Hi, our machine-tool customers want an AC servo motor for the vertical feed axis of a machining centre: 3 kW, with a holding brake and an absolute encoder, so that the spindle head stays up and the control still knows its position after a power cut. We'd make 6,000 a year. It has to give 14.3 N m at 2,000 rpm and 64 N m in bursts, and run up to 3,000 rpm. The drive exists: 200 V three-phase, 11 A rated, 16 A at stall, 48 A peak. There is 24 V for the brake (sometimes 21.6) and 5 V plus a battery for the encoder, which needs 20 bits a turn. The brake must hold 35 N m without power, and a fitter must be able to change it without pulling the rotor.

The motor bolts to a 176 mm square face with a 114.3 mm register and four M12 on a 200 mm circle, put in from the motor side. The shaft end is plain, 35 mm +0.010/0, with 75 mm usable. It sees 2,060 N sideways at mid-length and 980 N along the shaft either way; I want 10,000 h from the bearings at 2,000 rpm. Behind the face you have 270 mm of depth and 200 mm of width. The sockets face up and must stay within 165 mm of the shaft centre. They take our present plugs: four-pin MS size 22 for power, two-pin and ten-pin CMV1 for brake and encoder. Coolant and chips land on it, so IP67 with the plugs on, except where the shaft comes out. There is no cooling air or water. Keep it under 27 kg, so two people can lift it.

Aim for €700 to make. We're a motor works that casts, machines and winds. Tooling must pay back in two years, and final assembly is by hand with simple fixtures.

## Design

**Torque inside 270 mm**

14.3 N m at 2,000 rpm is 3 kW, so the motor drives directly. The size of the air gap decides the length. With a 107 mm stator bore and an 80 mm core, the peak shear in the gap is 64 / (2π × 0.053² × 0.08) = 45 kPa, and the rated shear 10 kPa. An 80 mm bore at the same shear would need a core 1.8 times as long, 143 mm. That adds 63 mm and takes the motor past 300 mm, so I stay with the short, wide core.

From the mounting face back I get a 20 mm flange, 100 mm frame, 30.5 mm rear bracket, 44 mm brake housing with a 6.5 mm pad, 8 mm encoder base and 30.5 mm cover: 239.5 mm.

The M12 washers, 24 mm across on a 200 mm circle, come within 88 mm of the axis. So the body is a 175 mm round with eight lobes on its flats, and the corners stay open.

**Where the brake goes**

The rear bearing could sit behind the brake. That would lengthen the bearing span from 115 to about 173 mm and cut the front bearing's load by a tenth, but a brake change would then take away the rotor's support. I put the bearing in the bracket, ahead of the brake. Two M6 screws hold the bracket to the frame by themselves, and four long M8 hold the brake housing.

**Stator and rotor**

Twelve teeth carry one coil each, against eight poles. Winding through the 3 mm slot mouths of a closed ring fills perhaps 40 % of the coil space with copper. I joint the core instead: each 0.5 mm sheet is twelve segments on eleven thin hinges, opened for winding and then closed. A hundred turns of 0.9 mm wire put 64 mm² of copper into a 101 mm² coil section, 63 %. Four coils of 0.65 Ω in parallel make 0.16 Ω a phase, so 11 A costs 3 × 11² × 0.1625 = 59 W with cold copper. I estimate 85 W more in the iron.

At about 1.46 N m per ampere, 48 A would give 70 N m; saturation may take 6 of them. The back voltage at 2,000 rpm is 1.46 / √3 × 209 = 176 V, so the drive must weaken the field above that speed.

Moulded PBT saddles and aramid paper insulate the coils. A ring board joins them in a star, and epoxy fills slots and coil ends to carry heat out.

The rotor is a turned steel core with sixteen bought NdFeB magnets in two rows. Twelve slots and eight poles cog 24 times a turn, every 15°, so the rows are offset by half of that, 7.5°. A moulded cage sets pitch and offset, which suits hand assembly. At 3,000 rpm a 42 g magnet pulls outward with about 207 N. That puts roughly 32 MPa into the glass band, which is little. The gap over the band is 0.75 mm.

**Housings: light, and paid for by volume**

In cast iron at the same walls the housings would add more than 5 kg and break the 27 kg limit, so they are aluminium. A flange milled from solid would start as a 2.4 kg block, mostly chips. At €700 and 12,000 motors in two years, A380 die castings are the better use of money for flange, bracket, brake housing, encoder parts, pedestal and bearing cap. They need draft, cored lobes and 0.5 mm of stock on machined faces.

The frame has one section all along. Cast, 0.9° of draft over 100 mm would change its diameter by 3 mm, so I extrude it in 6063, with the screw holes in the profile.

The stator is shrunk in with 0.25 mm nominal interference. At 100 °C aluminium has outgrown steel by 0.15 mm. The slackest pair keeps about 0.03 mm, which I estimate holds 240 N m. The tightest, 0.34 mm, gives a mean hoop stress of 0.34 / 168 × 70,000 = 142 MPa. The 3.5 mm walls between the lobes take more, which must be worked out against 6063-T6's yield of 170 MPa. The frame's end seats are cut after shrinking, true to the stator bore.

**Bearings and shaft**

The side load acts 58.5 mm ahead of the front bearing's centre: 2,060 × (1 + 58.5 / 115) = 3,110 N. A 6308 (C = 42 kN) lasts about 20,500 h under that alone. The worst thrust is forward with the shaft pointing down, where the wave spring's 190 N and the rotor's weight, 70 N, add to the 980. The equivalent load is then about 3,900 N, and (42 / 3.9)³ million turns make some 10,400 h. The 6206, with 1,050 N on C = 19.5 kN, lasts over 50,000 h.

The 6308 locates the shaft, and a 6206 slides at the rear. In bare aluminium, 60 K of warming would loosen a 90 mm seat by 0.06 mm, so both bearings sit in turned steel sleeves, cast in. The cap clamps the front outer ring from outside and carries the lip seal, which can be changed from the front.

The shaft is C45, turned and ground. Bending at the front bearing is 120 N m on 40 mm, 19 MPa, and nearly as much at the 37.5 mm circlip groove, where the notch multiplies it. Even five times 19, 95 MPa, is under half of the 200 or more that C45 bears in rotating bending.

**Brake**

Eight springs of 180 N press a lined disc between a sliding armature and a fixed plate. Two faces at 55 mm radius hold 1,440 × 2 × 0.055 × 0.28 = 44 N m at poor friction, and 55 N m at 0.35. I estimate the coil's pull at 1,900 N, hot and at 21.6 V, across a 0.25 mm gap. Shims on three ground spacers set that gap.

The plates are blanked and ground. The magnet body is forged with its coil groove, then turned. The hub is sintered with its twelve teeth, and its nose centres the disc before the teeth meet.

**Encoder, leads and seals**

The encoder is a bought 20-bit unit with its own bearings, in a steel can. It rides on the shaft's stub, and a leaf spring holds its body, so bearing play in the motor doesn't reach its disc. Its two posts are unequally spaced, so it goes on one way only.

Power leads run from the ring board through a window in the bracket into the pedestal, with a loop that lets the receptacle lift out. The earth lead has its own screw on bare metal. The brake leads have a loop for the same reason, and a fold in the encoder leads lets the cover lift far enough to reach the plug. O-rings of 1.5 mm cord in about 1.2 mm of depth seal the spigots. Die-cut rubber seals pedestal and receptacles.

**Assembly and service**

The potted stator goes into the hot frame. The rotor, already carrying the flange, is guided in from the front on a rigid fixture, because the magnets pull hard. Then come bracket, brake hub, housed brake (held open with 24 V while the shaft is turned into its teeth), encoder base, encoder, cover and pedestal.

To change the brake, the fitter props the spindle head, removes cover and encoder, opens the brake with 24 V and undoes the four long screws. The rotor stays in its bearings. The encoder's zero must then be stored again.

**Check against the brief**

- 14.3 N m, 64 N m, 3,000 rpm: to be tested. The peak has no margin, 70 − 6 = 64, and less with hot magnets, so it has to be worked out hot and the core lengthened if it falls short. At 3,000 rpm the back voltage is about 265 V; whether the drive can weaken the field that far is still to be asked.
- Holding 35 N m: met by calculation, 44 N m at a friction of 0.28. Release at 21.6 V: to be tested.
- Brake change with the rotor in place: met.
- Register, bolts, shaft end and plugs: met, with 114.275 to 114.300 mm, four 13.5 mm holes on 200 mm, 35 +0.010/0 over 75 mm, and CE05 and CMV1 receptacles.
- Bearings, 10,000 h: met by calculation, but thinly, with about 10,400 h when the shaft points down and the thrust is forward.
- Depth 239.5 mm of 270, width 176 mm of 200, sockets 147 mm of 165 above the shaft with the shipping cap on: met.
- IP67 with plugs mated: to be tested.
- No cooling supply: to be tested. About 160 W with warm copper, plus 34 W from the open brake, is more than the sides can shed alone, so the flange must pass heat into the machine; the customers have to say how much it can take.
- Mass: met, about 24 kg of the 27 by a tally of the pieces.
- 20 bits, absolute: met by the bought unit, while the drive's battery lasts.
- €700, and tooling paid back in two years: not costed. The castings, the extruded frame and the punched, jointed core serve it, but part and tool prices must be added up before release.
- Hand assembly with simple fixtures: to be tried, once the rotor's fixture is designed.

One trade-off and one hazard remain. The closed brake has about 0.3° of backlash in spline and guides. And lining wear widens the gap, which thinner shims have to reset. If the pull falls with the square of the gap, the hot brake stops opening at 21.6 V beyond 0.25 × √(1,900 / 1,440) = 0.29 mm, and the motor could then drive through it, burn the lining and leave the head to fall. Before release, the gap at which shims are due has to be measured on a hot brake at 21.6 V; the model has no such limit yet.

Because the head could fall, the motor's manual must make two checks by the machine's control a condition of use on a vertical axis. It isn't written yet, and the machine builders have still to say whether their controls can make these checks. Every shift the control loads the closed brake to 35 N m, the head's weight included, which takes at most 35 / 1.46 = 24 A of the drive's 48. In free travel it watches the motor's current for a brake that drags. If the shaft slips or the brake drags, the control lowers the head and keeps the axis there until the brake is put right.

design.py (build123d, millimetres) builds the pieces and their assembly, and ends with product, the parts list, where each made piece names the folder of its shop programs. Its other words: bodies: what moves as one, the first standing still; joins: how the copies of a body hold; joints: a tree, each at 0 in the pose drawn; after: joints that move first; stops: copies that meet at the end of a range; springs: their two ends; cables: drawn only; order: each copy with the way it comes from, and how far; show: about six seconds of the product at work; stands: false if it is held, hung or bolted down; mounted: what a wall, door or bench holds; part_of: the larger machine; yearly: how many are made in a year; spec: the ratings, loads, sizes and flows of such a product; drives: what moves each axis; tools: tool points with their payload; tolerances: datums, sizes and fits that matter, by piece. Part 1 of 3:

FILE: design.py
"""AC servo motor, 3 kW, 176 mm flange, with a holding brake and an absolute encoder.

Round pieces are drawn about z, which points to the shaft end; y is up and -x is the side with the label.
Turned outlines are lists of (diameter, z).
"""
from functools import cache
from math import atan2, copysign, cos, degrees, hypot, radians, sin, tan

from build123d import *

# ---------------------------------------------------------------- sections of the body
SQUARE = 176
AXIS_HEIGHT = SQUARE / 2
LOBE, WAIST_D = 56, 175  # the corners are open from here outward, for the mounting bolts
LOBE_R, CAST_ROOT_R, FRAME_ROOT_R = 2, 3, 1
FLANGE_L, FRAME_L, BRACKET_L, HOUSING_L = 20, 100, 30.5, 44
HOUSING_PAD_L, BASE_L, COVER_L = 6.5, 8, 30.5
FRAME_AT = -FLANGE_L
BRACKET_AT = FRAME_AT - FRAME_L
HOUSING_AT = BRACKET_AT - BRACKET_L
BASE_AT = HOUSING_AT - HOUSING_L - HOUSING_PAD_L
COVER_AT = BASE_AT - BASE_L

# ---------------------------------------------------------------- castings, spigots and seals
STOCK = 0.5  # on every cast face that is machined
OUTER_DRAFT, INNER_DRAFT, POCKET_DRAFT = 1.2, 2, 3
LONG_DRAFT, PIN_DRAFT = 0.9, 1.5
CAST_R = 1.5
BORE, FRONT_BORE, REAR_BORE, BASE_BORE = 168, 166, 169, 46
SPIGOT_L, SPIGOT_PLAY, SPIGOT_WALL = 6, 0.07, 2.5
CORD, GROOVE_W, GROOVE_DEPTH, GROOVE_FROM = 1.5, 2, 1.2, 2
CHAMFER, LEAD_IN = 0.5, 1.2
GASKET_T, GASKET_POCKET, GASKET_ROOM = 2, 1.6, 1  # squeezed by a fifth when the metal faces meet

# ---------------------------------------------------------------- screws
PITCH = {3: 0.5, 4: 0.7, 5: 0.8, 6: 1, 8: 1.25}
CLEARANCE = {3: 3.4, 4: 4.5, 5: 5.5, 6: 6.6, 8: 9}
CAP_HEAD = {3: (5.5, 2.5), 4: (7, 3), 5: (8.5, 4), 6: (10, 5), 8: (13, 6)}  # ISO 4762: head, key
SPRING_WASHER = {3: (3.1, 5.6, 1), 4: (4.1, 7, 1.2), 6: (6.1, 9.9, 1.6), 8: (8.1, 12.7, 2)}  # DIN 7980
PLAIN_WASHER = {3: (3.2, 6, 0.5), 6: (6.4, 11, 1.6), 8: (8.4, 15, 1.6)}  # ISO 7092
DRILL_POINT = 118


def turned_by(point, angle):
    x, y = point
    return (x * cos(radians(angle)) - y * sin(radians(angle)), x * sin(radians(angle)) + y * cos(radians(angle)))


def pattern(point, count):
    return [turned_by(point, 360 * k / count) for k in range(count)]


def on_circle(radius, count, start=0):
    return pattern(turned_by((radius, 0), start), count)


def corners(pitch):
    return pattern((pitch / 2, pitch / 2), 4)


def lean(depth, angle):
    """How much a diameter changes over a drafted depth."""
    return 2 * depth * tan(radians(angle))


TIE = (46.5, 79)  # M8, in every second lobe
TIE_POINTS = pattern(TIE, 4)
TIE_POCKET_W, FRONT_POCKET_DEPTH, REAR_POCKET_DEPTH = 19, 12.5, 11
TIE_THREAD = 18
SPARE = (80.5, 48)  # the other four lobes
SPARE_POINTS = pattern(SPARE, 4)
BRACKET_SCREW_POINTS = pattern(SPARE, 2)  # M6
BRACKET_THREAD, BRACKET_POCKET_FROM, BRACKET_POCKET_DEPTH = 15, 41, 12.5
FRAME_DOWEL, HOUSING_DOWEL = SPARE_POINTS[1], SPARE_POINTS[3]  # they clock flange, frame, bracket and brake housing
DOWEL_D, DOWEL_L, DOWEL_IN, DOWEL_HOLE, DOWEL_HOLE_DEPTH, DOWEL_PRESS = 6, 12, 7.5, 6.2, 5.5, 0.02
DOWEL_SEAT = DOWEL_D - DOWEL_PRESS
FRAME_DOWEL_HOLE = 6.5  # wider, since the frame's dowels move outward when the stator is shrunk in
LOBE_WALL, LOBE_FLOOR = 2.7, 5  # round the pockets that core the lobes

EAR_T, EAR_CIRCLE = 18, 230
PILOT_D, PILOT_H = 114.29, 3
PILOT_BAND = (-0.015, 0.01)  # a band is what a diameter may lie under and over its drawn size
MOUNT_D, MOUNT_POINTS = 13.5, on_circle(100, 4, 45)  # M12 with washers, 50 N m
FLANGE_WEB, FLANGE_HUB_D, FLANGE_RIB_TOP, RIB_T = 6, 115, 14, 3
FLANGE_STEP_D, FLANGE_STEP = 132, 16.5  # the web steps back toward the coil ends
CAP_RECESS_D = 108
CORING_DEPTH, CORING_WALL, MOUNT_BOSS_D, MOUNT_CORE = 12.5, 4, 21, 12

# ---------------------------------------------------------------- frame
FRAME_CORE_D = 164  # as extruded
TOP_GROOVES = [(9, 16), (18, 24), (26, 32), (34, 40)]
SIDE_GROOVE = (31, 40)
RIB_R = 0.6
STATOR_PIN_AT, STATOR_PIN_D, STATOR_LUG_D, FRAME_SEAT_L = 80.5, 4, 8, 6.5  # the stator stops on two lugs, whose pins clock it as it goes in
STATOR_PINS = on_circle(STATOR_PIN_AT, 2, 45)
LABEL_SIZE, LABEL_T, LABEL_R, LABEL_AT = (29, 25), 0.2, 2, -71.5

# ---------------------------------------------------------------- bearings and shaft seals: bore, outside, width
# 2060 N at the middle of the shaft end put 3110 N on the 6308 (C = 42 kN): 21,000 h at 2000 rpm
FRONT_BEARING, REAR_BEARING = (40, 90, 23), (30, 62, 16)
FRONT_SEAL, REAR_SEAL, SEAL_PRESS = (40, 55, 5), (20, 35, 7), 0.2
FRONT_BEARING_AT, REAR_BEARING_AT, SEAL_FLOOR = -5.5, -124, -3  # the bearings' front faces
FRONT_CLIP, HUB_CLIP = (37.5, 1.75, 4.4, 6), (23.9, 1.2, 3, 4.4)  # DIN 471: groove, thickness, back, lug
CLIP_PLAY = 0.1
WAVE_SPRING, WAVE_H, WAVES = (51, 61, 0.5), 3, 4
BEARING_FIT = 0.01  # k5 on the shaft; the bores are H7
FRONT_SEAT_BAND, REAR_SEAT_BAND = (-0.008, 0.003), (-0.008, 0.001)

# ---------------------------------------------------------------- cast-in steel sleeves, which keep the bearings' fits when warm, and the bearing cap
FRONT_SLEEVE_D, FRONT_SLEEVE_AT, FRONT_SLEEVE_STEP, SLEEVE_TAIL_D, SLEEVE_LIP = 106, -3, -17, 96, (80, 2)
REAR_SLEEVE_D, SLEEVE_RIB = 67, (1.5, 4)  # a knurled rib locks each in its casting: height, width
CAP_D, CAP_TOP, CAP_GAP, CAP_PLAY, CAP_RELIEF = 107, 2.5, 0.25, 0.05, 1  # the cap bears on the outer ring alone; its screws take 1.5 N m
CAP_DISH, CAP_DISH_DEPTH = (63, 85), 3.5
CAP_CORD_GAP = 1.25  # from the floor of the O-ring's rebate to the cap
CAP_SCREW_POINTS, CAP_SCREW_SEAT, CAP_POCKET_W, CAP_THREAD = on_circle(50, 4, 45), 0.5, 8.2, 10  # M4

# ---------------------------------------------------------------- stator: 12 jointed teeth, 100 turns of 0.9 mm on each, four coils in parallel
CORE_AT, CORE_L, LAMINATION_T = -33, 80, 0.5
LAMINATIONS = round(CORE_L / LAMINATION_T)
TEETH, STATOR_BORE = 12, 107
STATOR_SHRINK = 0.25  # put in with the frame at 170 C; at 100 C 0.1 is left, which holds 800 N m
STATOR_BAND = (-0.03, 0.09)  # in an H7 bore it stays tight when hot
TOOTH_W, TIP_AT, YOKE_AT, SLOT_MOUTH = 16, 56.5, 73, 3
JOINT_CUT, JOINT_TONGUE = 0.02, 1.5  # the joints are sheared and pushed back, so that their faces touch
HINGE_T, HINGE_HOLE, HINGE_NOTCH = 0.6, 1, (3, 0.3)  # the bridge, the hole inside it, and the notch outside: across, deep
NOTCH_W = STATOR_PIN_D + 0.2
TOOTH_START = 15
LINER_T, LINER_L, LINER_PLAY, LINER_DRAFT = 1, 8, 0.05, 0.5
TIP_LINER_W, YOKE_LINER_W, SADDLE_H, SADDLE_WALL, CHEEK_H, CHEEK_T, GATE_SCAR = 14.7, 18.5, 4, 1.5, 14, 1.5, 0.15
PAPER_T, PAPER_PAST, PAPER_LAP = 0.25, 2.5, 5  # slot paper: thickness, how far it stands out of the core, lap of its flaps
COIL_GAP, WIRE_D = 0.8, 0.9  # 63 % copper, wound in layers on the opened core
COIL_LEADS = [(62, -4), (68, 4)]
POTTING_D, POTTING_SKIN = (108, 157), 1
RING_BOARD_D, RING_BOARD_T, WIRE_HOLE = (110, 154), 2, 1.2
PHASE_PADS, PHASE_HOLE = {"U": (-6.5, 60), "V": (6.5, 60), "W": (0, 67)}, 2.6
RING_BOARD_AT = CORE_AT - CORE_L - CHEEK_H - RING_BOARD_T

# ---------------------------------------------------------------- rotor: 8 poles in two offset rows
ROTOR_CORE_D, ROTOR_SEAT, ROTOR_SHRINK = 95, 45, 0.06
POLES, MAGNET_T, MAGNET_SPAN, MAGNET_CROWN_R, ROW_OFFSET = 8, 5, 42, 28, 7.5
MAGNET_L, BAND_W, BAND_T = 39, 33, 0.25
CAGE_D, CAGE_T, CAGE_GROOVE = (94.4, 102), 2, (94.3, 2.15)  # its ring snaps into the middle of the core and stops both rows
FINGER_L, FINGER_H, FINGER_PLAY = 10, 1.8, 0.03  # its fingers set the magnets' pitch and the rows' offset
BALANCE_POINTS, BALANCE_D, BALANCE_DEPTH, PUTTY_L = on_circle(34, 8, 22.5), 8, 14, 7  # in both ends; a full hole corrects 55 g mm

# ---------------------------------------------------------------- shaft: end 35 +0.010/0, 75 usable
SHAFT_D, SHAFT_END, SHAFT_USABLE = 35, 79, 75
SHAFT_BAND = (0, 0.01)
COLLAR_D, REAR_SHOULDER_D, HUB_SEAT, HUB_FIT, STUB_D = 49, 36, 25, 0.02, 10
FRONT_TRACK = FRONT_SEAL[0] - 0.15  # under the bearing's bore, which passes without scoring it
FRONT_SEAL_LEAD, REAR_SEAL_LEAD = (36.8, 30), (17.7, 20)  # DIN 3760: from this diameter, at this angle
HUB_AT, HUB_L, SEAL_TRACK_AT, STUB_AT, STUB_L = -149, 20, -174, -203, 9
KEY, KEY_DEPTH, HUB_KEYWAY = (8, 7, 18), 4, 3.3  # DIN 6885 A, tight (P9) in shaft and hub
STUB_THREAD, STUB_FLAT, STUB_FLAT_L, CENTRE_D, REAR_CENTRE_D = 10, 4, 6, 6, 5  # the flat clocks the encoder

# ---------------------------------------------------------------- rear bracket
BRACKET_HUB_D, BRACKET_HUB_FROM, BRACKET_WEB_T, BRACKET_HOLE, BRACKET_RIB_TOP = 75, -3, 3, 52, -14
BRACKET_WEB_AT = REAR_BEARING_AT - REAR_BEARING[2] - WAVE_H - BRACKET_AT
EARTH_POINT, EARTH_BOSS_D, EARTH_BOSS_TOP, EARTH_THREAD = (0, 45), 8, -14, 7.5  # the boss is spot-faced and left bare; the lug stays 8 from the connection board's copper
WINDOW, WINDOW_AT = (23, 13), -132.5
BRACKET_POCKET_D, BRACKET_FRONT_POCKET_D, BRACKET_POCKET_START, FOOT_HOLLOW_FROM, FOOT_COLUMN = 170.4, 171.4, 21, 19, 9

# ---------------------------------------------------------------- power pedestal
FOOT_W, FOOT_T, FOOT_BLEND = 82, 9, 5
PEDESTAL_W, PEDESTAL_H, PEDESTAL_R, PEDESTAL_AT = 44.5, 35.5, 3, -125
FOOT_SCREW_SPAN, FOOT_SCREW_STATIONS, FOOT_SEAT, FOOT_SPOT_D = 70, (-125.5, -145.5), 8.3, 10
PEDESTAL_BORE, PEDESTAL_FLOOR, OVERHANG_GAP, FOOT_THREAD = 34, 4, 0.6, 10
CORNER_CORES, CORNER_CORE_D, CORNER_CORE_H = corners(34), 5.5, 22
FOOT_HOLLOWS, FOOT_HOLLOW_H = [((24, 9), 24), ((7, 13), 31)], 5.5
FOOT_GASKET, LEAD_GUARD = (26, 34), 1.5  # the rubber stands into the window and keeps the leads off its cast edges

# ---------------------------------------------------------------- receptacles: flange, thickness, holes, barrel, its height, rear body, its depth
POWER_SHELL = (41.3, 3.1, 31.8, 34.9, 19.5, 31.8, 8)  # MS3102, shell size 22, thread 1 3/8-18
BRAKE_SHELL = (25.4, 2, 18.3, 15.8, 7, 13, 6)  # CMV1-R2P
ENCODER_SHELL = (25.4, 2, 18.3, 14.4, 7.5, 13, 6)  # CMV1-R10P
LOCK_NOTCH = (3.5, 2.5)  # two in the rim of each small barrel: wide, deep
POWER_PINS = corners(11)
BRAKE_PINS = [(-2.5, 0), (2.5, 0)]
ENCODER_PINS = [(2.2 * (k - (n - 1) / 2), y) for n, y in ((3, 2.2), (4, 0), (3, -2.2)) for k in range(n)]
FLANGE_HOLE, SOCKET_HOLE, SOCKET_THREAD, CUP_L = 3.2, 14, 6, 5
POWER_GASKET, SMALL_GASKET = (34, 38.5), (15, 19.5)
POWER_CAP, BRAKE_CAP = (42, 16), (21.6, 6.5)  # brim, height
CAP_WALL, CAP_GRIP, CAP_DRAFT = 1.1, 0.4, 0.7

# ---------------------------------------------------------------- brake housing and brake
BRAKE_SOCKET_X, BRAKE_SOCKET_AT, BRAKE_PAD_W, BRAKE_PAD_TOP = -42, -174, 28, 90
SKIM_FROM, SKIM_Y, SKIM_R = -22, 87.5, 2  # a flat between that pad and the seam
BODY_SCREW_POINTS = on_circle(72, 3, 30)  # M8
BODY_THREAD, BODY_BOSS_D, BODY_RING_SEAT = 13, 16, 12.5  # blind threads, and an O-ring round each screw
HOUSING_WALL, HOUSING_WEB, BODY_PILOT_L, BODY_PILOT_W, BODY_SEAT = 6, 4, 7.5, 14, (132, 154)
HOUSING_POCKET_D, HOUSING_POCKET_START, WELL_PIN, WELL_PIN_D = 172, 27, (-28, 83.4), 3.4
BODY_D, BODY_PLAY, BODY_BORE, BODY_T = 158, 0.06, 58, 21
COIL_GROOVE, COIL_GROOVE_DEPTH, FORGE_DRAFT, FORGE_R = (88, 126), 14, 7, 3
BRAKE_COIL, BRAKE_COIL_L, BRAKE_COIL_SUNK = (94, 120), 12, 1  # 530 turns of 0.475 mm, 17 ohm
LEAD_NOTCH_ANGLE, LEAD_NOTCH_W, LEAD_NOTCH_DEPTH = 121, 8, 10
SPRING_POINTS, SPRING_POCKET_D, SPRING_POCKET_DEPTH = on_circle(36.5, 8, 22.5), 10, 16
SPRING_D, SPRING_WIRE, SPRING_COILS, SPRING_FREE = 9.5, 1.8, 5, 20.1  # 8 x 180 N
AIR_GAP, ARMATURE_T, PLATE_T, PLATE_D, PLATE_BORE = 0.25, 7.8, 5.8, 156, 84
SHIM = (6.1, 10, 0.3)  # flush with its spacer, clear of the lining; chosen from 0.1 to 0.5 to set the gap
DISC_D, DISC_T, LINING_D, LINING_T = 122, 4, (90, 128), 1.25  # 1440 N x 2 x 55 mm: 55 N m at a friction of 0.35, 44 at 0.28
LINING_KEYS, LINING_KEY_D = on_circle(51, 6), 6  # the lining is moulded through these holes and round the rim
SPLINE_TEETH, SPLINE_D, SPLINE_W, SPLINE_TAPER = 12, (43, 50), 5.5, 0.6
SPLINE_PLAY, SPLINE_TIP_PLAY, SPLINE_LEAD = 0.04, 0.3, 1  # on each flank; with the guides, 0.3 degrees of backlash
HUB_NOSE, HUB_NOSE_L, HUB_CONE_L, HUB_RAMP_L = (37, 42.6), 9, 6, 1.4  # it centres the disc before the teeth meet
SPACER_POINTS, SPACER_D, GUIDE_PLAY, PLATE_THREAD = on_circle(70, 3, 90), 10, 0.1, 13  # M6
COUNTERSINK_D = 13.6
BODY_AT = HOUSING_AT - HOUSING_L + HOUSING_WALL + BODY_T  # the pole faces
ARMATURE_AT = BODY_AT + AIR_GAP
DISC_AT = ARMATURE_AT + ARMATURE_T + LINING_T
PLATE_AT = DISC_AT + DISC_T + LINING_T
SPACER_L = PLATE_AT - BODY_AT - SHIM[2]
SPRING_FITTED = SPRING_POCKET_DEPTH + AIR_GAP

# ---------------------------------------------------------------- encoder
ENCODER_SQUARE, ENCODER_CIRCLE = 82, 100
COVER_D, COVER_FLANGE_T, COVER_PAD_W, COVER_PAD_TOP = 80, 6, 26, 42.5
ENCODER_SOCKET_AT = COVER_AT - COVER_L + COVER_PAD_W / 2
BASE_SCREW_ANGLE, COVER_NOTCH_W = 140, 9
BASE_SCREW_POINTS, COVER_SCREW_POINTS = on_circle(46, 2, BASE_SCREW_ANGLE), on_circle(45, 4, 34)  # M4, M3
BASE_THREAD, BASE_SCREW_BOSS, BASE_FLOOR, BASE_ROOM_D, BASE_HOLE = 8, 7, 3.5, 70, 26
COVER_SEAT, COVER_SEAT_L, COVER_CORD, COVER_CORD_GAP, COVER_WALL = 75, 3, 1.5, 1.15, 2.5
COVER_ROOF, COVER_CHANNEL = 33, 13
POST_POINTS, POST_D, POST_THREAD = [(26.5, 0), (-28.5, 0)], 7, 8  # unequal, so that the encoder goes on one way only
# The encoder is a calibrated unit with its own bearings. It rides on the shaft's stub, and a leaf spring keeps it from turning,
# so that the motor's bearing play and growth do not reach its disc; its steel can keeps out the brake's field.
ENCODER_D, ENCODER_L, ENCODER_NOSE, ENCODER_LEDGE = 44, 18, (28, 6), (-9.5, 4)
ENCODER_HUB_D, ENCODER_HUB_COLLAR, HUB_SCREW_SEAT, HUB_COUNTERBORE = 14, (20, 4), -222, 8
LEAF_D, LEAF_T, LEAF_TAB = (46, 53), 0.3, (10, 7)
HEADER, HEADER_AT, HEADER_WAYS, HEADER_PITCH, PLUG_GRIP = (20, 5, 6.6), (0, -13), 8, 2, 0.06  # JST PH


# ================================================================ features that several pieces share
def half_section(outline):
    with BuildSketch(Plane.XZ) as section:
        Polygon(*[(p[0] / 2, p[1]) for p in outline], align=None)
        for d, z, *rounded in outline:
            if rounded:
                fillet(section.vertices().sort_by_distance((d / 2, z, 0))[0], rounded[0])
    return section.sketch


def spin(outline, mode=Mode.ADD):
    """Revolves an outline; a third number rounds that corner."""
    revolve(half_section(outline), axis=Axis.Z, mode=mode)


def turn_off(outline, way):
    """Takes off all that stands beyond an outline toward +z (1) or -z (-1)."""
    beyond = way * (max(way * z for _, z in outline) + 2)
    spin([*outline, (outline[-1][0], beyond), (outline[0][0], beyond)], Mode.SUBTRACT)


def bore_out(outline):
    spin([*outline, (0, outline[-1][1]), (0, outline[0][1])], Mode.SUBTRACT)


def tube(inner, outer, z0, z1):
    return [(inner, z0), (outer, z0), (outer, z1), (inner, z1)]


def spigot(d, shoulder, way, length=SPIGOT_L):
    """From the tip's inner edge over the chamfer and the fit to the shoulder."""
    tip, d = shoulder + way * length, d - SPIGOT_PLAY
    return [(d - 2 * CHAMFER, tip), (d, tip - way * CHAMFER), (d, shoulder)]


def cord_groove(d, shoulder, way):
    return tube(d - 2 * GROOVE_DEPTH, d + 2, shoulder + way * GROOVE_FROM, shoulder + way * (GROOVE_FROM + GROOVE_W))


def mouth(d, face, way, length=LEAD_IN):
    """The lead-in of a bore that opens toward way."""
    return [(d + 2 * CHAMFER, face), (d, face - way * length)]


def cord_rebate(d, face, way, depth):
    """The mouth of a bore, with room for an O-ring that the next piece squeezes."""
    return [(d + 4, face), (d + 4, face - way * depth), (d + 0.6, face - way * depth), (d, face - way * (depth + 0.3))]


def ribbed(d, z0, z1):
    """The outside of a cast-in sleeve, from z0 back to z1."""
    height, width = SLEEVE_RIB
    start, end = (z0 + z1 + width) / 2, (z0 + z1 - width) / 2
    return [(d, z0), (d, start + height), (d + 2 * height, start), (d + 2 * height, end), (d, end - height), (d, z1)]


def rough_seat(d, face, floor, hole, end):
    """The bore of a sleeve as it goes into the die, with stock on the bearing's seat and on its floor."""
    return [(d - 2 * STOCK, face), (d - 2 * STOCK, floor + STOCK), (hole, floor + STOCK), (hole, end)]


def sleeve_shape(outside, bore):
    with BuildPart() as sleeve:
        spin([*outside, *bore[::-1]])
    return sleeve.part


def tap_drill(d):
    return round(d - PITCH[d] + 0.001, 1)


def drill_depth(d, thread):
    return thread + 2 * PITCH[d]


def point_length(d):
    return d / 2 / tan(radians(DRILL_POINT / 2))


@cache
def drilled(d, depth):
    with BuildPart() as hole:
        spin([(0, 1), (d, 1), (d, -depth), (0, -depth - point_length(d))])
    return hole.part


@cache
def tapped(d, thread):
    with BuildPart() as hole:
        add(drilled(tap_drill(d), drill_depth(d, thread)))
        spin(tube(0, d, -thread, 1))
    return hole.part


@cache
def taper_pin(d, length, angle):
    """A boss or cored hole, d across at its tip, which stands at z = 0 and grows toward -z."""
    with BuildPart() as pin:
        spin([(0, 0), (d, 0), (d + lean(length, angle), -length), (0, -length)])
    return pin.part


def flat_pocket(d, depth):
    with BuildPart() as pocket:
        spin(tube(0, d, -depth, 1))
    return pocket.part


def gasket_seat(gasket):
    return gasket[1] + GASKET_ROOM


def place(feature, points, plane, mode=Mode.SUBTRACT):
    """Repeats a feature at points of a plane."""
    with Locations(plane), Locations(*points):
        add(feature, mode=mode)


def front(z):
    return Plane.XY.offset(z)


def back(z):
    """A face that looks toward -z; its points are given by seen_from_back."""
    return Plane((0, 0, z), (1, 0, 0), (0, 0, -1))


def seen_from_back(points):
    return [(x, -y) for x, y in points]


def top(y):
    """A face that looks up; its points are (x, -z)."""
    return Plane((0, y, 0), (1, 0, 0), (0, 1, 0))


def socket_screws(shell, x, z):
    return [(x + u, z + v) for u, v in corners(shell[2])]


def seen_from_top(points):
    return [(x, -z) for x, z in points]


def body_outline(root_radius):
    """The round body with its eight lobes."""
    with BuildSketch() as outline:
        Circle(WAIST_D / 2)
        Rectangle(SQUARE, 2 * LOBE)
        Rectangle(2 * LOBE, SQUARE)
        fillet(outline.vertices().filter_by(lambda v: Vector(v).length > SQUARE / 2), LOBE_R)
        fillet(outline.vertices().filter_by(lambda v: Vector(v).length < SQUARE / 2), root_radius)
    return outline.sketch


def clipped_square(side, circle, radius):
    with BuildSketch() as outline:
        Rectangle(side, side)
        Circle(circle / 2, mode=Mode.INTERSECT)
        fillet(outline.vertices(), radius)
    return outline.sketch


def drafted(outline, z0, z1, angle, mode=Mode.ADD):
    """Extrudes an outline from z0 to z1, narrowing as it goes."""
    with BuildPart() as prism:
        with BuildSketch(front(z0)):
            add(outline)
        extrude(amount=z1 - z0, taper=angle)
    add(prism.part, mode=mode)


def patch(x0, x1, y0, y1, radius):
    with BuildSketch() as outline:
        with Locations(((x0 + x1) / 2, (y0 + y1) / 2)):
            RectangleRounded(abs(x1 - x0), abs(y1 - y0), radius)
    return outline.sketch


def ribs(count, start, inner, outer, root, tip, width=RIB_T):
    with BuildPart(mode=Mode.PRIVATE) as rib:
        drafted(patch(inner / 2, outer / 2, -width / 2 - 0.4, width / 2 + 0.4, 1), root, tip, POCKET_DRAFT)
    with PolarLocations(0, count, start):
        add(rib.part)


TOP, LABEL_SIDE, UNDERSIDE, FAR_SIDE = SIDES = (0, 90, 180, 270)
LOBE_END = LOBE - LOBE_WALL


def lobe_pockets(inner_d, sides, x0, x1, face, floor):
    """Wedge-shaped pockets between the bore and the flat sides; seen as the top, a side has its tie screw at +x."""
    with BuildPart() as pocket:
        for z, inset in ((face, 0), (floor, lean(abs(floor - face), PIN_DRAFT) / 2)):
            with BuildSketch(front(z)) as wedge:
                with Locations(((x0 + x1) / 2, SQUARE / 2 - LOBE_WALL - inset)):
                    Rectangle(abs(x1 - x0) - 2 * inset, SQUARE / 4, align=(Align.CENTER, Align.MAX))
                Circle(inner_d / 2 + inset, mode=Mode.SUBTRACT)
                fillet(wedge.vertices(), 1.4 - inset)
        loft(ruled=True)
    return [pocket.part.rotate(Axis.Z, side) for side in sides]


def lead_hole(d, depth):
    """Cored, to be drilled and tapped to the thread d."""
    return Pos(0, 0, -depth) * Rot(180, 0, 0) * taper_pin(round(0.6 * d, 1), depth + 1, PIN_DRAFT)


# ================================================================ front flange
FLANGE_ROOM_D = FRONT_BORE - 2 * SPIGOT_WALL
FLANGE_BACK = -FLANGE_L - SPIGOT_L
FRONT_BEARING_END = FRONT_BEARING_AT - FRONT_BEARING[2]
FLANGE_FACE = [(CAP_RECESS_D - 2, PILOT_H), (PILOT_D - 2 * CHAMFER, PILOT_H), (PILOT_D, PILOT_H - CHAMFER), (PILOT_D, 0), (EAR_CIRCLE + 2, 0)]
FLANGE_SPIGOT = [(FLANGE_ROOM_D - 4, FLANGE_BACK), *spigot(FRONT_BORE, -FLANGE_L, -1), (EAR_CIRCLE - 16, -FLANGE_L)]
FRONT_SLEEVE_END = FRONT_BEARING_END - SLEEVE_LIP[1]
FRONT_SLEEVE_OUTSIDE = ribbed(FRONT_SLEEVE_D, FRONT_SLEEVE_AT, FRONT_SLEEVE_STEP)
FRONT_SLEEVE_TAIL = [(SLEEVE_TAIL_D, FRONT_SLEEVE_STEP), (SLEEVE_TAIL_D, FRONT_SLEEVE_END + 1.5), (SLEEVE_TAIL_D - 3, FRONT_SLEEVE_END)]
FRONT_SLEEVE_BORE = [*cord_rebate(FRONT_BEARING[1], FRONT_SLEEVE_AT, 1, CAP_CORD_GAP - CAP_GAP), (FRONT_BEARING[1], FRONT_BEARING_END),
                     (SLEEVE_LIP[0], FRONT_BEARING_END), (SLEEVE_LIP[0], FRONT_SLEEVE_END)]
FRONT_SLEEVE_ROUGH = rough_seat(FRONT_BEARING[1], FRONT_SLEEVE_AT, FRONT_BEARING_END, *FRONT_SLEEVE_BORE[-1])


def flange_screw_pocket(more=0):
    half = TIE_POCKET_W / 2 + more
    return patch(TIE[0] - half, TIE[0] + half, TIE[1] - half, SQUARE, 8 + more)


def flange_coring():
    """The pockets that lighten a side and a corner from the mounting face."""
    edge, pocket_edge = SQUARE / 2 - CORING_WALL, TIE[0] - TIE_POCKET_W / 2
    rib, reach = SPARE[1] + CORING_WALL / 2, MOUNT_POINTS[0][0] + 2
    with BuildSketch() as pockets:
        for x0, x1, y0, y1 in ((0, edge, CORING_WALL - pocket_edge, rib - CORING_WALL), (pocket_edge, edge, rib, reach), (TIE[0], reach, rib, edge)):
            with Locations((x0, y0)):
                Rectangle(x1 - x0, y1 - y0, align=Align.MIN)
        Circle(FLANGE_STEP_D / 2 + CORING_WALL - 1, mode=Mode.SUBTRACT)
        add(flange_screw_pocket(LOBE_WALL), mode=Mode.SUBTRACT)
        with Locations(MOUNT_POINTS[0]):
            Circle(MOUNT_BOSS_D / 2, mode=Mode.SUBTRACT)
        fillet(pockets.vertices().filter_by(lambda v: not TIE[1] - 3 < v.Y < TIE[1] and not TIE[0] < v.X < TIE[0] + 3), 1.3)
    return pockets.sketch


@cache
def flange_casting():
    rear, crown = FLANGE_BACK - STOCK, PILOT_H + STOCK
    with BuildPart() as flange:
        drafted(clipped_square(SQUARE, EAR_CIRCLE, 1), -EAR_T, STOCK, OUTER_DRAFT)
        drafted(body_outline(CAST_ROOT_R), -EAR_T, -FLANGE_L - STOCK, OUTER_DRAFT)
        place(taper_pin(PILOT_D + 2 * STOCK, crown, INNER_DRAFT), [(0, 0)], front(crown), Mode.ADD)
        place(taper_pin(FRONT_BORE + 2 * STOCK, SPIGOT_L + 1, INNER_DRAFT), [(0, 0)], back(rear), Mode.ADD)
        # room for the coil ends, with the hub and its ribs
        spin([(0, rear), (FLANGE_ROOM_D, rear), (FLANGE_ROOM_D - 1, -FLANGE_STEP, 1), (FLANGE_STEP_D, -FLANGE_STEP, 1), (FLANGE_STEP_D - 1, -FLANGE_WEB, 1),
              (FLANGE_HUB_D + 1, -FLANGE_WEB, 1), (FLANGE_HUB_D, FRONT_SLEEVE_STEP), (0, FRONT_SLEEVE_STEP)], Mode.SUBTRACT)
        ribs(8, 22.5, FLANGE_HUB_D - 4, FLANGE_STEP_D + 3, 1 - FLANGE_WEB, -FLANGE_RIB_TOP)
        # recess for the bearing cap, and the sleeve's room
        bore_out([(CAP_RECESS_D + lean(crown - FRONT_SLEEVE_AT, POCKET_DRAFT), crown), (CAP_RECESS_D, FRONT_SLEEVE_AT), *FRONT_SLEEVE_OUTSIDE])
        # corners: screw pockets, coring and cored mounting holes
        with BuildPart(mode=Mode.PRIVATE) as corner:
            drafted(flange_screw_pocket(), STOCK, -FRONT_POCKET_DEPTH, POCKET_DRAFT)
            drafted(flange_coring(), STOCK, -CORING_DEPTH, POCKET_DRAFT)
        with PolarLocations(0, 4):
            add(corner.part, mode=Mode.SUBTRACT)
        place(taper_pin(MOUNT_CORE, EAR_T + 1, PIN_DRAFT), seen_from_back(MOUNT_POINTS), back(-EAR_T))
    return flange.part


def make_front_flange():
    with BuildPart() as flange:
        add(flange_casting())
        turn_off(FLANGE_FACE, 1)
        turn_off(FLANGE_SPIGOT, -1)
        spin(cord_groove(FRONT_BORE, -FLANGE_L, -1), Mode.SUBTRACT)
        place(drilled(MOUNT_D, FLANGE_L), MOUNT_POINTS, front(0))
        place(drilled(CLEARANCE[8], FLANGE_L), TIE_POINTS, front(-FRONT_POCKET_DEPTH))
        place(drilled(FRAME_DOWEL_HOLE, DOWEL_HOLE_DEPTH), seen_from_back([FRAME_DOWEL]), back(-FLANGE_L))
    return flange.part


def make_front_sleeve():
    """It is cast in with stock in its bore, which is then cut in one holding with the pilot"""
    with BuildPart() as sleeve:
        spin([*FRONT_SLEEVE_OUTSIDE, *FRONT_SLEEVE_TAIL, *FRONT_SLEEVE_BORE[::-1]])
        place(tapped(4, CAP_THREAD), CAP_SCREW_POINTS, front(FRONT_SLEEVE_AT))
    return sleeve.part


# ================================================================ bearing cap: it goes on from outside and carries the shaft seal
SEAL_LAND_D, CAP_SPIGOT_D = FRONT_SEAL[1] - 3, FRONT_BEARING[1] - CAP_PLAY
CAP_UNDER, CAP_INNER = FRONT_SLEEVE_AT + CAP_GAP, FRONT_BEARING_AT + CAP_RELIEF
CAP_BACK = [(SLEEVE_LIP[0] - 2, FRONT_BEARING_AT), (CAP_SPIGOT_D - 0.6, FRONT_BEARING_AT), (CAP_SPIGOT_D, FRONT_BEARING_AT + 0.3), (CAP_SPIGOT_D, CAP_UNDER), (CAP_D + 2, CAP_UNDER)]
CAP_SEAL_BORE = [*mouth(FRONT_SEAL[1], CAP_TOP, 1, CHAMFER), (FRONT_SEAL[1], SEAL_FLOOR), (SEAL_LAND_D - 2, SEAL_FLOOR)]


@cache
def cap_casting():
    under, tip, seat = CAP_UNDER - STOCK, FRONT_BEARING_AT - STOCK, FRONT_SEAL[1] - STOCK
    radius, half, dish = Vector(CAP_SCREW_POINTS[0]).length, CAP_POCKET_W / 2, CAP_TOP - CAP_DISH_DEPTH
    with BuildPart() as cap:
        spin([(seat, CAP_TOP), (CAP_DISH[0], CAP_TOP), (CAP_DISH[0] + 0.6, dish, 1), (CAP_DISH[1] - 0.6, dish, 1), (CAP_DISH[1], CAP_TOP), (CAP_D - 0.5, CAP_TOP, 0.5),
              (CAP_D, under), (CAP_SPIGOT_D + 3 * STOCK, under), (CAP_SPIGOT_D + 2 * STOCK, tip), (SLEEVE_LIP[0], tip), (SLEEVE_LIP[0] - 0.4, CAP_INNER),
              (SEAL_LAND_D, CAP_INNER), (SEAL_LAND_D + 0.3, SEAL_FLOOR + STOCK), (seat - 0.7, SEAL_FLOOR + STOCK)])
        with BuildPart(mode=Mode.PRIVATE) as pocket:
            drafted(patch(radius - half - 0.2, CAP_D, -half - 0.2, half + 0.2, half), CAP_TOP + 1, CAP_SCREW_SEAT, POCKET_DRAFT)
        with PolarLocations(0, 4, 45):
            add(pocket.part, mode=Mode.SUBTRACT)
    return cap.part


def make_bearing_cap():
    with BuildPart() as cap:
        add(cap_casting())
        turn_off(CAP_BACK, -1)
        bore_out(CAP_SEAL_BORE)
        place(drilled(CLEARANCE[4], CAP_TOP - CAP_UNDER), CAP_SCREW_POINTS, front(CAP_SCREW_SEAT))
    return cap.part


# ================================================================ frame
STATOR_STOP = CORE_AT - FRAME_AT
LUG_CIRCLE = 2 * STATOR_PIN_AT - STATOR_LUG_D
FRAME_BORE = [(BORE, -FRAME_L), (BORE, STATOR_STOP)]
FRAME_FRONT_SEAT = [*mouth(FRONT_BORE, 0, 1), (FRONT_BORE, -FRAME_SEAT_L)]
FRAME_REAR_SEAT = [*mouth(REAR_BORE, -FRAME_L, -1), (REAR_BORE, SPIGOT_L - FRAME_L), (BORE, FRAME_SEAT_L - FRAME_L)]
STATOR_PIN_SEAT = STATOR_PIN_D - DOWEL_PRESS


def frame_profile():
    """The extrusion, with a screw port in each lobe and two ribs inside for the stator's lugs; the underside repeats the top."""
    with BuildSketch() as grooves:
        for start, end in TOP_GROOVES:
            with GridLocations(start + end, 0, 2, 1):
                Rectangle(end - start, SQUARE + 2)
        with GridLocations(0, sum(SIDE_GROOVE), 1, 2):
            Rectangle(SQUARE + 2, SIDE_GROOVE[1] - SIDE_GROOVE[0])
        Circle(SQUARE / 2, mode=Mode.SUBTRACT)
    with BuildSketch() as hollow:
        Circle(FRAME_CORE_D / 2)
        with Locations(*STATOR_PINS):
            Circle(STATOR_LUG_D / 2, mode=Mode.SUBTRACT)
        fillet(hollow.vertices().filter_by(lambda v: v.X * v.Y > 1 and Vector(v).length > STATOR_PIN_AT), RIB_R)
    with BuildSketch() as profile:
        add(body_outline(FRAME_ROOT_R))
        add(grooves.sketch, mode=Mode.SUBTRACT)
        fillet(profile.vertices().filter_by(lambda v: TOP_GROOVES[0][0] + 1 < min(abs(v.X), abs(v.Y)) < TIE[0]), RIB_R)
        add(hollow.sketch, mode=Mode.SUBTRACT)
        with Locations(*TIE_POINTS):
            Circle(tap_drill(8) / 2, mode=Mode.SUBTRACT)
        with Locations(*SPARE_POINTS):
            Circle(tap_drill(6) / 2, mode=Mode.SUBTRACT)
    return profile.sketch


def make_frame():
    """The stator widens it, so its two end seats keep stock until the stator is shrunk in, and are then cut true to its bore"""
    with BuildPart() as frame:
        extrude(frame_profile(), amount=FRAME_L, dir=(0, 0, -1))
        for outline in (FRAME_BORE, FRAME_FRONT_SEAT, FRAME_REAR_SEAT):
            bore_out(outline)
        place(drilled(STATOR_PIN_SEAT, -STATOR_STOP), STATOR_PINS, front(0))
        place(tapped(8, TIE_THREAD), TIE_POINTS, front(0))
        place(tapped(8, TIE_THREAD), seen_from_back(TIE_POINTS), back(-FRAME_L))
        place(tapped(6, BRACKET_THREAD), seen_from_back(BRACKET_SCREW_POINTS), back(-FRAME_L))
        place(drilled(DOWEL_SEAT, DOWEL_IN + 1), [FRAME_DOWEL], front(0))
        place(drilled(DOWEL_SEAT, DOWEL_IN + 1), seen_from_back([FRAME_DOWEL]), back(-FRAME_L))
    return frame.part


def make_label():
    with BuildPart() as label:
        with BuildSketch():
            RectangleRounded(*LABEL_SIZE, LABEL_R)
        extrude(amount=LABEL_T)
    return label.part


# ================================================================ rear bracket
BRACKET_ROOM_D = BORE - 2 * SPIGOT_WALL
BRACKET_FRONT = [(BRACKET_ROOM_D - 4, SPIGOT_L), *spigot(REAR_BORE, 0, 1), (EAR_CIRCLE - 16, 0)]
BRACKET_BACK = [(BRACKET_ROOM_D - 4, -BRACKET_L - SPIGOT_L), *spigot(BORE, -BRACKET_L, -1), (EAR_CIRCLE - 16, -BRACKET_L)]
REAR_SLEEVE_END = BRACKET_WEB_AT - BRACKET_WEB_T
REAR_SLEEVE_OUTSIDE = ribbed(REAR_SLEEVE_D, BRACKET_HUB_FROM, REAR_SLEEVE_END)
REAR_SLEEVE_BORE = [*mouth(REAR_BEARING[1], BRACKET_HUB_FROM, 1, CHAMFER), (REAR_BEARING[1], BRACKET_WEB_AT), (BRACKET_HOLE, BRACKET_WEB_AT), (BRACKET_HOLE, REAR_SLEEVE_END)]
REAR_SLEEVE_ROUGH = rough_seat(REAR_BEARING[1], BRACKET_HUB_FROM, BRACKET_WEB_AT, *REAR_SLEEVE_BORE[-1])
FOOT_SCREW_POINTS = [(side * FOOT_SCREW_SPAN / 2, z - BRACKET_AT) for side in (-1, 1) for z in FOOT_SCREW_STATIONS]


def bracket_coring():
    """The lobes are cored from behind, but from the front where a screw or dowel needs a floor behind."""
    rear, floor, start = -BRACKET_L - STOCK, 1 - LOBE_FLOOR, BRACKET_POCKET_START
    beside_foot, others = FOOT_SCREW_SPAN / 2 + FOOT_COLUMN / 2, SIDES[1:]
    rows = [([TOP], beside_foot, LOBE_END, rear, floor), ([TOP], -beside_foot, -LOBE_END, rear, -LOBE_FLOOR),
            (others, start, LOBE_END, rear, floor), (others, -start, LOBE_WALL - BRACKET_POCKET_FROM, rear, floor)]
    from_front = lobe_pockets(BRACKET_FRONT_POCKET_D, others, -BRACKET_POCKET_FROM, -LOBE_END, STOCK, LOBE_FLOOR - BRACKET_L)
    return [pocket for row in rows for pocket in lobe_pockets(BRACKET_POCKET_D, *row)] + from_front


def bracket_side_core():
    """From the top: the window for the leads, two hollows under the pedestal's foot, and the leads of its screws."""
    seat, middle, column = top(SQUARE / 2 + 1), BRACKET_L / 2, FOOT_SCREW_SPAN / 2 - FOOT_COLUMN / 2
    with BuildPart() as core:
        with BuildSketch(seat) as hollows:
            for way in (1, -1):
                add(patch(way * FOOT_HOLLOW_FROM, way * column, LOBE_WALL, BRACKET_L - LOBE_WALL, 2))
                add(patch(way * (column - 4), way * (FOOT_SCREW_SPAN / 2 + 1), middle - 4.5, middle + 4.5, 2))
        extrude(amount=-WINDOW[1] - 2, taper=POCKET_DRAFT)
        spin(tube(0, BRACKET_POCKET_D - 1, -BRACKET_L, 0), Mode.SUBTRACT)
        with BuildSketch(seat):
            with Locations((0, BRACKET_AT - WINDOW_AT)):
                SlotOverall(WINDOW[0] + 0.5, WINDOW[1] + 0.5)
        extrude(amount=-WINDOW[1], taper=POCKET_DRAFT)
        place(lead_hole(5, FOOT_THREAD), seen_from_top(FOOT_SCREW_POINTS), top(SQUARE / 2), Mode.ADD)
    return core.part


@cache
def bracket_casting():
    nose, tail, rear = SPIGOT_L + STOCK, -BRACKET_L - SPIGOT_L - STOCK, -BRACKET_L - STOCK
    web, web_back = BRACKET_WEB_AT, BRACKET_WEB_AT - BRACKET_WEB_T
    with BuildPart() as bracket:
        drafted(body_outline(CAST_ROOT_R), STOCK, rear, LONG_DRAFT)
        drafted(patch(-FOOT_W / 2 - 2, FOOT_W / 2 + 2, SQUARE / 2 - 4, SQUARE / 2 + 0.75, 0.8), STOCK, rear, LONG_DRAFT)
        place(taper_pin(REAR_BORE + 2 * STOCK, SPIGOT_L + 1, INNER_DRAFT), [(0, 0)], front(nose), Mode.ADD)
        place(taper_pin(BORE + 2 * STOCK, SPIGOT_L + 1, INNER_DRAFT), [(0, 0)], back(tail), Mode.ADD)
        # room for the coil ends in front, for the brake behind, and the bearing hub between
        bore_out([(BRACKET_ROOM_D, nose), (BRACKET_ROOM_D - lean(nose - web, PIN_DRAFT), web, 0.8)])
        bore_out([(BRACKET_ROOM_D, tail), (BRACKET_ROOM_D - lean(web_back - tail, POCKET_DRAFT), web_back, 0.8)])
        place(taper_pin(BRACKET_HUB_D, BRACKET_HUB_FROM - web + 1, INNER_DRAFT), [(0, 0)], front(BRACKET_HUB_FROM), Mode.ADD)
        ribs(4, 45, BRACKET_HUB_D - 4, BRACKET_ROOM_D + 3, web - 1, BRACKET_RIB_TOP)
        place(taper_pin(EARTH_BOSS_D, EARTH_BOSS_TOP + STOCK - web + 1, POCKET_DRAFT), [EARTH_POINT], front(EARTH_BOSS_TOP + STOCK), Mode.ADD)
        bore_out(REAR_SLEEVE_OUTSIDE)
        add(bracket_coring(), mode=Mode.SUBTRACT)
    return bracket.part


def make_rear_bracket():
    with BuildPart() as bracket:
        add(bracket_casting())
        turn_off(BRACKET_FRONT, 1)
        turn_off(BRACKET_BACK, -1)
        spin(cord_groove(REAR_BORE, 0, 1), Mode.SUBTRACT)
        spin(cord_groove(BORE, -BRACKET_L, -1), Mode.SUBTRACT)
        place(flat_pocket(EARTH_BOSS_D + 2, STOCK), [EARTH_POINT], front(EARTH_BOSS_TOP + STOCK))
        add(bracket_side_core(), mode=Mode.SUBTRACT)
        split(bisect_by=top(SQUARE / 2), keep=Keep.BOTTOM)  # seat of the pedestal
        place(tapped(5, FOOT_THREAD), seen_from_top(FOOT_SCREW_POINTS), top(SQUARE / 2))
        place(tapped(4, EARTH_THREAD), [EARTH_POINT], front(EARTH_BOSS_TOP))
        place(drilled(CLEARANCE[8], LOBE_FLOOR + 1), TIE_POINTS, front(0))
        place(drilled(CLEARANCE[6], LOBE_FLOOR + 1), seen_from_back(BRACKET_SCREW_POINTS), back(-BRACKET_L))
        place(drilled(FRAME_DOWEL_HOLE, LOBE_FLOOR + 1), [FRAME_DOWEL], front(0))
        place(drilled(DOWEL_SEAT, LOBE_FLOOR + 1), seen_from_back([HOUSING_DOWEL]), back(-BRACKET_L))
    return bracket.part


def make_rear_sleeve():
    """It is cast in with stock in its bore, which is then cut in one holding with the spigot"""
    with BuildPart() as sleeve:
        spin([*REAR_SLEEVE_OUTSIDE, *REAR_SLEEVE_BORE[::-1]])
    return sleeve.part


# ================================================================ brake housing
HOUSING_FLOOR = HOUSING_WALL - HOUSING_L
HOUSING_END = -HOUSING_L - HOUSING_PAD_L
HOUSING_DISH = HOUSING_END + SPIGOT_L + STOCK
HOUSING_SEAT = [*mouth(BORE, 0, 1), (BORE, -SPIGOT_L - 1), (BORE - 3, -SPIGOT_L - 1)]
HOUSING_PILOT = [*mouth(BODY_D, HOUSING_FLOOR + BODY_PILOT_L, 1, CHAMFER), (BODY_D, HOUSING_FLOOR), (BODY_SEAT[0] - 6, HOUSING_FLOOR)]
HOUSING_CENTRE = [(BASE_BORE, HOUSING_DISH + 1), (BASE_BORE, HOUSING_END - 1)]
HOUSING_MOUTH = mouth(BASE_BORE, HOUSING_END, -1)
BRAKE_SOCKET = (BRAKE_SOCKET_X, BRAKE_SOCKET_AT - HOUSING_AT)
BRAKE_WELL_DEPTH, SKIM_TO = 25, -BRAKE_SOCKET[1] - BRAKE_PAD_W / 2

def housing_dish():
    """The hollow of the encoder's pad, with a boss for each base screw."""
    with BuildSketch() as dish:
        add(clipped_square(ENCODER_SQUARE - 2 * HOUSING_WEB, ENCODER_CIRCLE - 2 * HOUSING_WEB, 2))
        with Locations(*BASE_SCREW_POINTS):
            Circle(HOUSING_WEB, mode=Mode.SUBTRACT)
    return dish.sketch


def housing_side_core():
    """From the top: the way to the receptacle and the leads of its four screws."""
    x, z = BRAKE_SOCKET
    with BuildPart() as well:
        place(Pos(0, 0, -BRAKE_WELL_DEPTH) * Rot(180, 0, 0) * taper_pin(SOCKET_HOLE, BRAKE_WELL_DEPTH + 1, PIN_DRAFT), [(x, -z)], top(BRAKE_PAD_TOP), Mode.ADD)
        place(lead_hole(3, SOCKET_THREAD + 1), seen_from_top(socket_screws(BRAKE_SHELL, x, z)), top(BRAKE_PAD_TOP), Mode.ADD)
    return well.part


def housing_coring():
    """The lobes are cored from whichever end is free; the receptacle's lobe from both."""
    start, flanks, rear, socket = HOUSING_POCKET_START, (LABEL_SIDE, FAR_SIDE), -HOUSING_L, BRAKE_SOCKET[1]
    beside_tie = TIE[0] - TIE_POCKET_W / 2 - LOBE_WALL
    rows = [(SIDES, start, beside_tie, STOCK, rear / 2 + 1.5), (SIDES, start, beside_tie, rear, rear / 2 - 1.5),
            (flanks, -start, LOBE_WALL - BRACKET_POCKET_FROM, STOCK, -BRACKET_POCKET_DEPTH),
            (flanks, -start, -LOBE_END, rear, -BRACKET_POCKET_DEPTH - HOUSING_WEB), ([UNDERSIDE], -start, -LOBE_END, rear, -LOBE_FLOOR),
            ([TOP], 2 - start, -LOBE_END, STOCK, socket + BRAKE_PAD_W / 2 - 1.5), ([TOP], 2 - start, -LOBE_END, rear, socket - BRAKE_PAD_W / 2 + 1.5)]
    return [pocket for row in rows for pocket in lobe_pockets(HOUSING_POCKET_D, *row)]


@cache
def housing_casting():
    room, web, rear = BORE - 2 * STOCK, HOUSING_WEB - HOUSING_L, -HOUSING_L
    seat = HOUSING_FLOOR + STOCK
    x, z = BRAKE_SOCKET
    with BuildPart() as housing:
        drafted(body_outline(CAST_ROOT_R), STOCK, rear, LONG_DRAFT)
        fillet(housing.edges().group_by(Axis.Z)[0], 0.8)
        drafted(clipped_square(ENCODER_SQUARE, ENCODER_CIRCLE, 1), rear, HOUSING_END - STOCK, INNER_DRAFT)
        bore_out([(room, STOCK), (room - lean(-web, PIN_DRAFT), web, 0.8), (BODY_SEAT[1] + 1, web), (BODY_SEAT[1], seat), (BODY_SEAT[0], seat), (BODY_SEAT[0] - 1, web)])
        place(taper_pin(BODY_BOSS_D, HOUSING_WEB, POCKET_DRAFT), BODY_SCREW_POINTS, front(seat), Mode.ADD)
        # four pads, each behind a tie screw's pocket, centre the magnet body
        ribs(4, degrees(atan2(TIE[1], TIE[0])), BODY_D - 3 * STOCK, room + 1, web - 1, HOUSING_FLOOR + BODY_PILOT_L, BODY_PILOT_W)
        drafted(housing_dish(), web, HOUSING_DISH, POCKET_DRAFT, Mode.SUBTRACT)
        place(taper_pin(BASE_SCREW_BOSS, HOUSING_WEB, POCKET_DRAFT), BASE_SCREW_POINTS, front(HOUSING_FLOOR - STOCK), Mode.ADD)
        place(lead_hole(4, BASE_THREAD), seen_from_back(BASE_SCREW_POINTS), back(HOUSING_END))
        bore_out([(BASE_BORE - STOCK, HOUSING_DISH), (BASE_BORE - 1.2, HOUSING_END - STOCK)])
        # pad of the brake receptacle
        with BuildSketch(top(SQUARE / 2 - 2)):
            with Locations((x + 1.6, -z)):
                RectangleRounded(BRAKE_PAD_W + 1, BRAKE_PAD_W + 1, 2)
        extrude(amount=BRAKE_PAD_TOP + STOCK - SQUARE / 2 + 2, taper=POCKET_DRAFT)
        # pockets for the heads of the tie screws behind, and of the bracket's screws in front
        with BuildPart(mode=Mode.PRIVATE) as tie_pocket:
            drafted(patch(TIE[0] - TIE_POCKET_W / 2, SQUARE, TIE[1] - TIE_POCKET_W / 2, SQUARE + 20, TIE_POCKET_W / 2), rear - 1, rear + REAR_POCKET_DEPTH, POCKET_DRAFT)
        with PolarLocations(0, 4):
            add(tie_pocket.part, mode=Mode.SUBTRACT)
        with BuildPart(mode=Mode.PRIVATE) as screw_pocket:
            drafted(patch(SPARE[0] - 7, SQUARE, BRACKET_POCKET_FROM, SQUARE, 7), STOCK, -BRACKET_POCKET_DEPTH, POCKET_DRAFT)
        with PolarLocations(0, 2):
            add(screw_pocket.part, mode=Mode.SUBTRACT)
        place(taper_pin(CLEARANCE[8], HOUSING_L, PIN_DRAFT), seen_from_back(TIE_POINTS), back(rear + REAR_POCKET_DEPTH))
        add(housing_coring(), mode=Mode.SUBTRACT)
        place(taper_pin(WELL_PIN_D, HOUSING_L, LONG_DRAFT), seen_from_back([WELL_PIN]), back(z - BRAKE_PAD_W / 2))
    return housing.part


def make_brake_housing():
    x, z = BRAKE_SOCKET
    with BuildPart() as housing:
        add(housing_casting())
        add(housing_side_core(), mode=Mode.SUBTRACT)
        split(bisect_by=front(0), keep=Keep.BOTTOM)
        split(bisect_by=front(HOUSING_END), keep=Keep.TOP)
        split(bisect_by=top(BRAKE_PAD_TOP), keep=Keep.BOTTOM)
        for outline in (HOUSING_SEAT, HOUSING_PILOT, HOUSING_CENTRE, HOUSING_MOUTH):
            bore_out(outline)
        place(drilled(CLEARANCE[8], HOUSING_WALL + 1), seen_from_back(BODY_SCREW_POINTS), back(-HOUSING_L))
        place(flat_pocket(BODY_RING_SEAT, GROOVE_DEPTH), BODY_SCREW_POINTS, front(HOUSING_FLOOR))
        place(tapped(4, BASE_THREAD), seen_from_back(BASE_SCREW_POINTS), back(HOUSING_END))
        place(drilled(DOWEL_HOLE, LOBE_FLOOR + 1), [HOUSING_DOWEL], front(0))
        extrude(top(SKIM_Y) * patch(-LOBE - 2 * SKIM_R, SKIM_FROM, -2 * SKIM_R, SKIM_TO, SKIM_R), amount=BRAKE_PAD_TOP - SKIM_Y, mode=Mode.SUBTRACT)
        place(flat_pocket(gasket_seat(SMALL_GASKET), GASKET_POCKET), [(x, -z)], top(BRAKE_PAD_TOP))
        place(tapped(3, SOCKET_THREAD), seen_from_top(socket_screws(BRAKE_SHELL, x, z)), top(BRAKE_PAD_TOP))
    return housing.part


# ================================================================ power pedestal: x along the shaft, z up, origin under the receptacle
FOOT_FROM, FOOT_TO = HOUSING_AT - PEDESTAL_AT, BRACKET_AT - PEDESTAL_AT
FOOT_MIDDLE = (FOOT_FROM + FOOT_TO) / 2
FOOT_HOLES = [(z - PEDESTAL_AT, side * FOOT_SCREW_SPAN / 2) for side in (-1, 1) for z in FOOT_SCREW_STATIONS]
FOOT_SEATS = [(x, y, copysign(FOOT_SPOT_D, x - FOOT_MIDDLE), copysign(FOOT_SPOT_D, y)) for x, y in FOOT_HOLES]  # each runs out to its corner


def lead_window(more=0):
    with BuildSketch() as window:
        with Locations((WINDOW_AT - PEDESTAL_AT, 0)):
            SlotOverall(WINDOW[0] + more, WINDOW[1] + more, rotation=90)
    return window.sketch


def foot_gasket_outline(room=0):
    return patch(FOOT_MIDDLE - FOOT_GASKET[0] / 2 - room, FOOT_MIDDLE + FOOT_GASKET[0] / 2 + room, -FOOT_GASKET[1] / 2 - room, FOOT_GASKET[1] / 2 + room, 4)


@cache
def pedestal_casting():
    crown = PEDESTAL_H + STOCK
    root = (PEDESTAL_W + lean(PEDESTAL_H, LONG_DRAFT)) / 2
    with BuildPart() as pedestal:
        drafted(patch(-root, root, -root, root, PEDESTAL_R), OVERHANG_GAP, crown, LONG_DRAFT)
        drafted(patch(FOOT_FROM, FOOT_TO, -FOOT_W / 2, FOOT_W / 2, 1), OVERHANG_GAP, FOOT_T, INNER_DRAFT)
        drafted(patch(FOOT_FROM, FOOT_TO, -FOOT_W / 2, FOOT_W / 2, 1), OVERHANG_GAP, -STOCK, INNER_DRAFT)
        # the foot sweeps up into both flanks
        flank = PEDESTAL_W / 2
        with BuildSketch(Plane.YZ.offset(PEDESTAL_R - root)):
            with Locations((0, FOOT_T - 1)):
                Rectangle(2 * (flank + FOOT_BLEND), FOOT_BLEND + 1, align=(Align.CENTER, Align.MIN))
            with Locations((-flank - FOOT_BLEND, FOOT_T + FOOT_BLEND), (flank + FOOT_BLEND, FOOT_T + FOOT_BLEND)):
                Circle(FOOT_BLEND, mode=Mode.SUBTRACT)
        extrude(amount=FOOT_TO - 0.6 + root - PEDESTAL_R)
        bore_out([(PEDESTAL_BORE, crown), (PEDESTAL_BORE - lean(crown - PEDESTAL_FLOOR, PIN_DRAFT), PEDESTAL_FLOOR, 0.8)])
        drafted(foot_gasket_outline(GASKET_ROOM / 2), -STOCK, GASKET_POCKET, POCKET_DRAFT, Mode.SUBTRACT)
        drafted(lead_window(), 0, PEDESTAL_FLOOR + 0.1, POCKET_DRAFT, Mode.SUBTRACT)
        # coring of the corners and of the foot's ends, and leads of the holes
        place(taper_pin(CORNER_CORE_D, CORNER_CORE_H + 1, INNER_DRAFT), CORNER_CORES, front(CORNER_CORE_H))
        for (length, width), y in FOOT_HOLLOWS:
            with BuildPart(mode=Mode.PRIVATE) as hollow:
                drafted(patch(-length / 2, length / 2, -width / 2, width / 2, 2), -STOCK, FOOT_HOLLOW_H, POCKET_DRAFT)
            place(hollow.part, [(FOOT_MIDDLE, -y), (FOOT_MIDDLE, y)], front(0))
        place(taper_pin(CLEARANCE[5] - 1, FOOT_T + 1, INNER_DRAFT), FOOT_HOLES, front(FOOT_T))
        place(lead_hole(3, SOCKET_THREAD + 2), corners(POWER_SHELL[2]), front(PEDESTAL_H))
    return pedestal.part
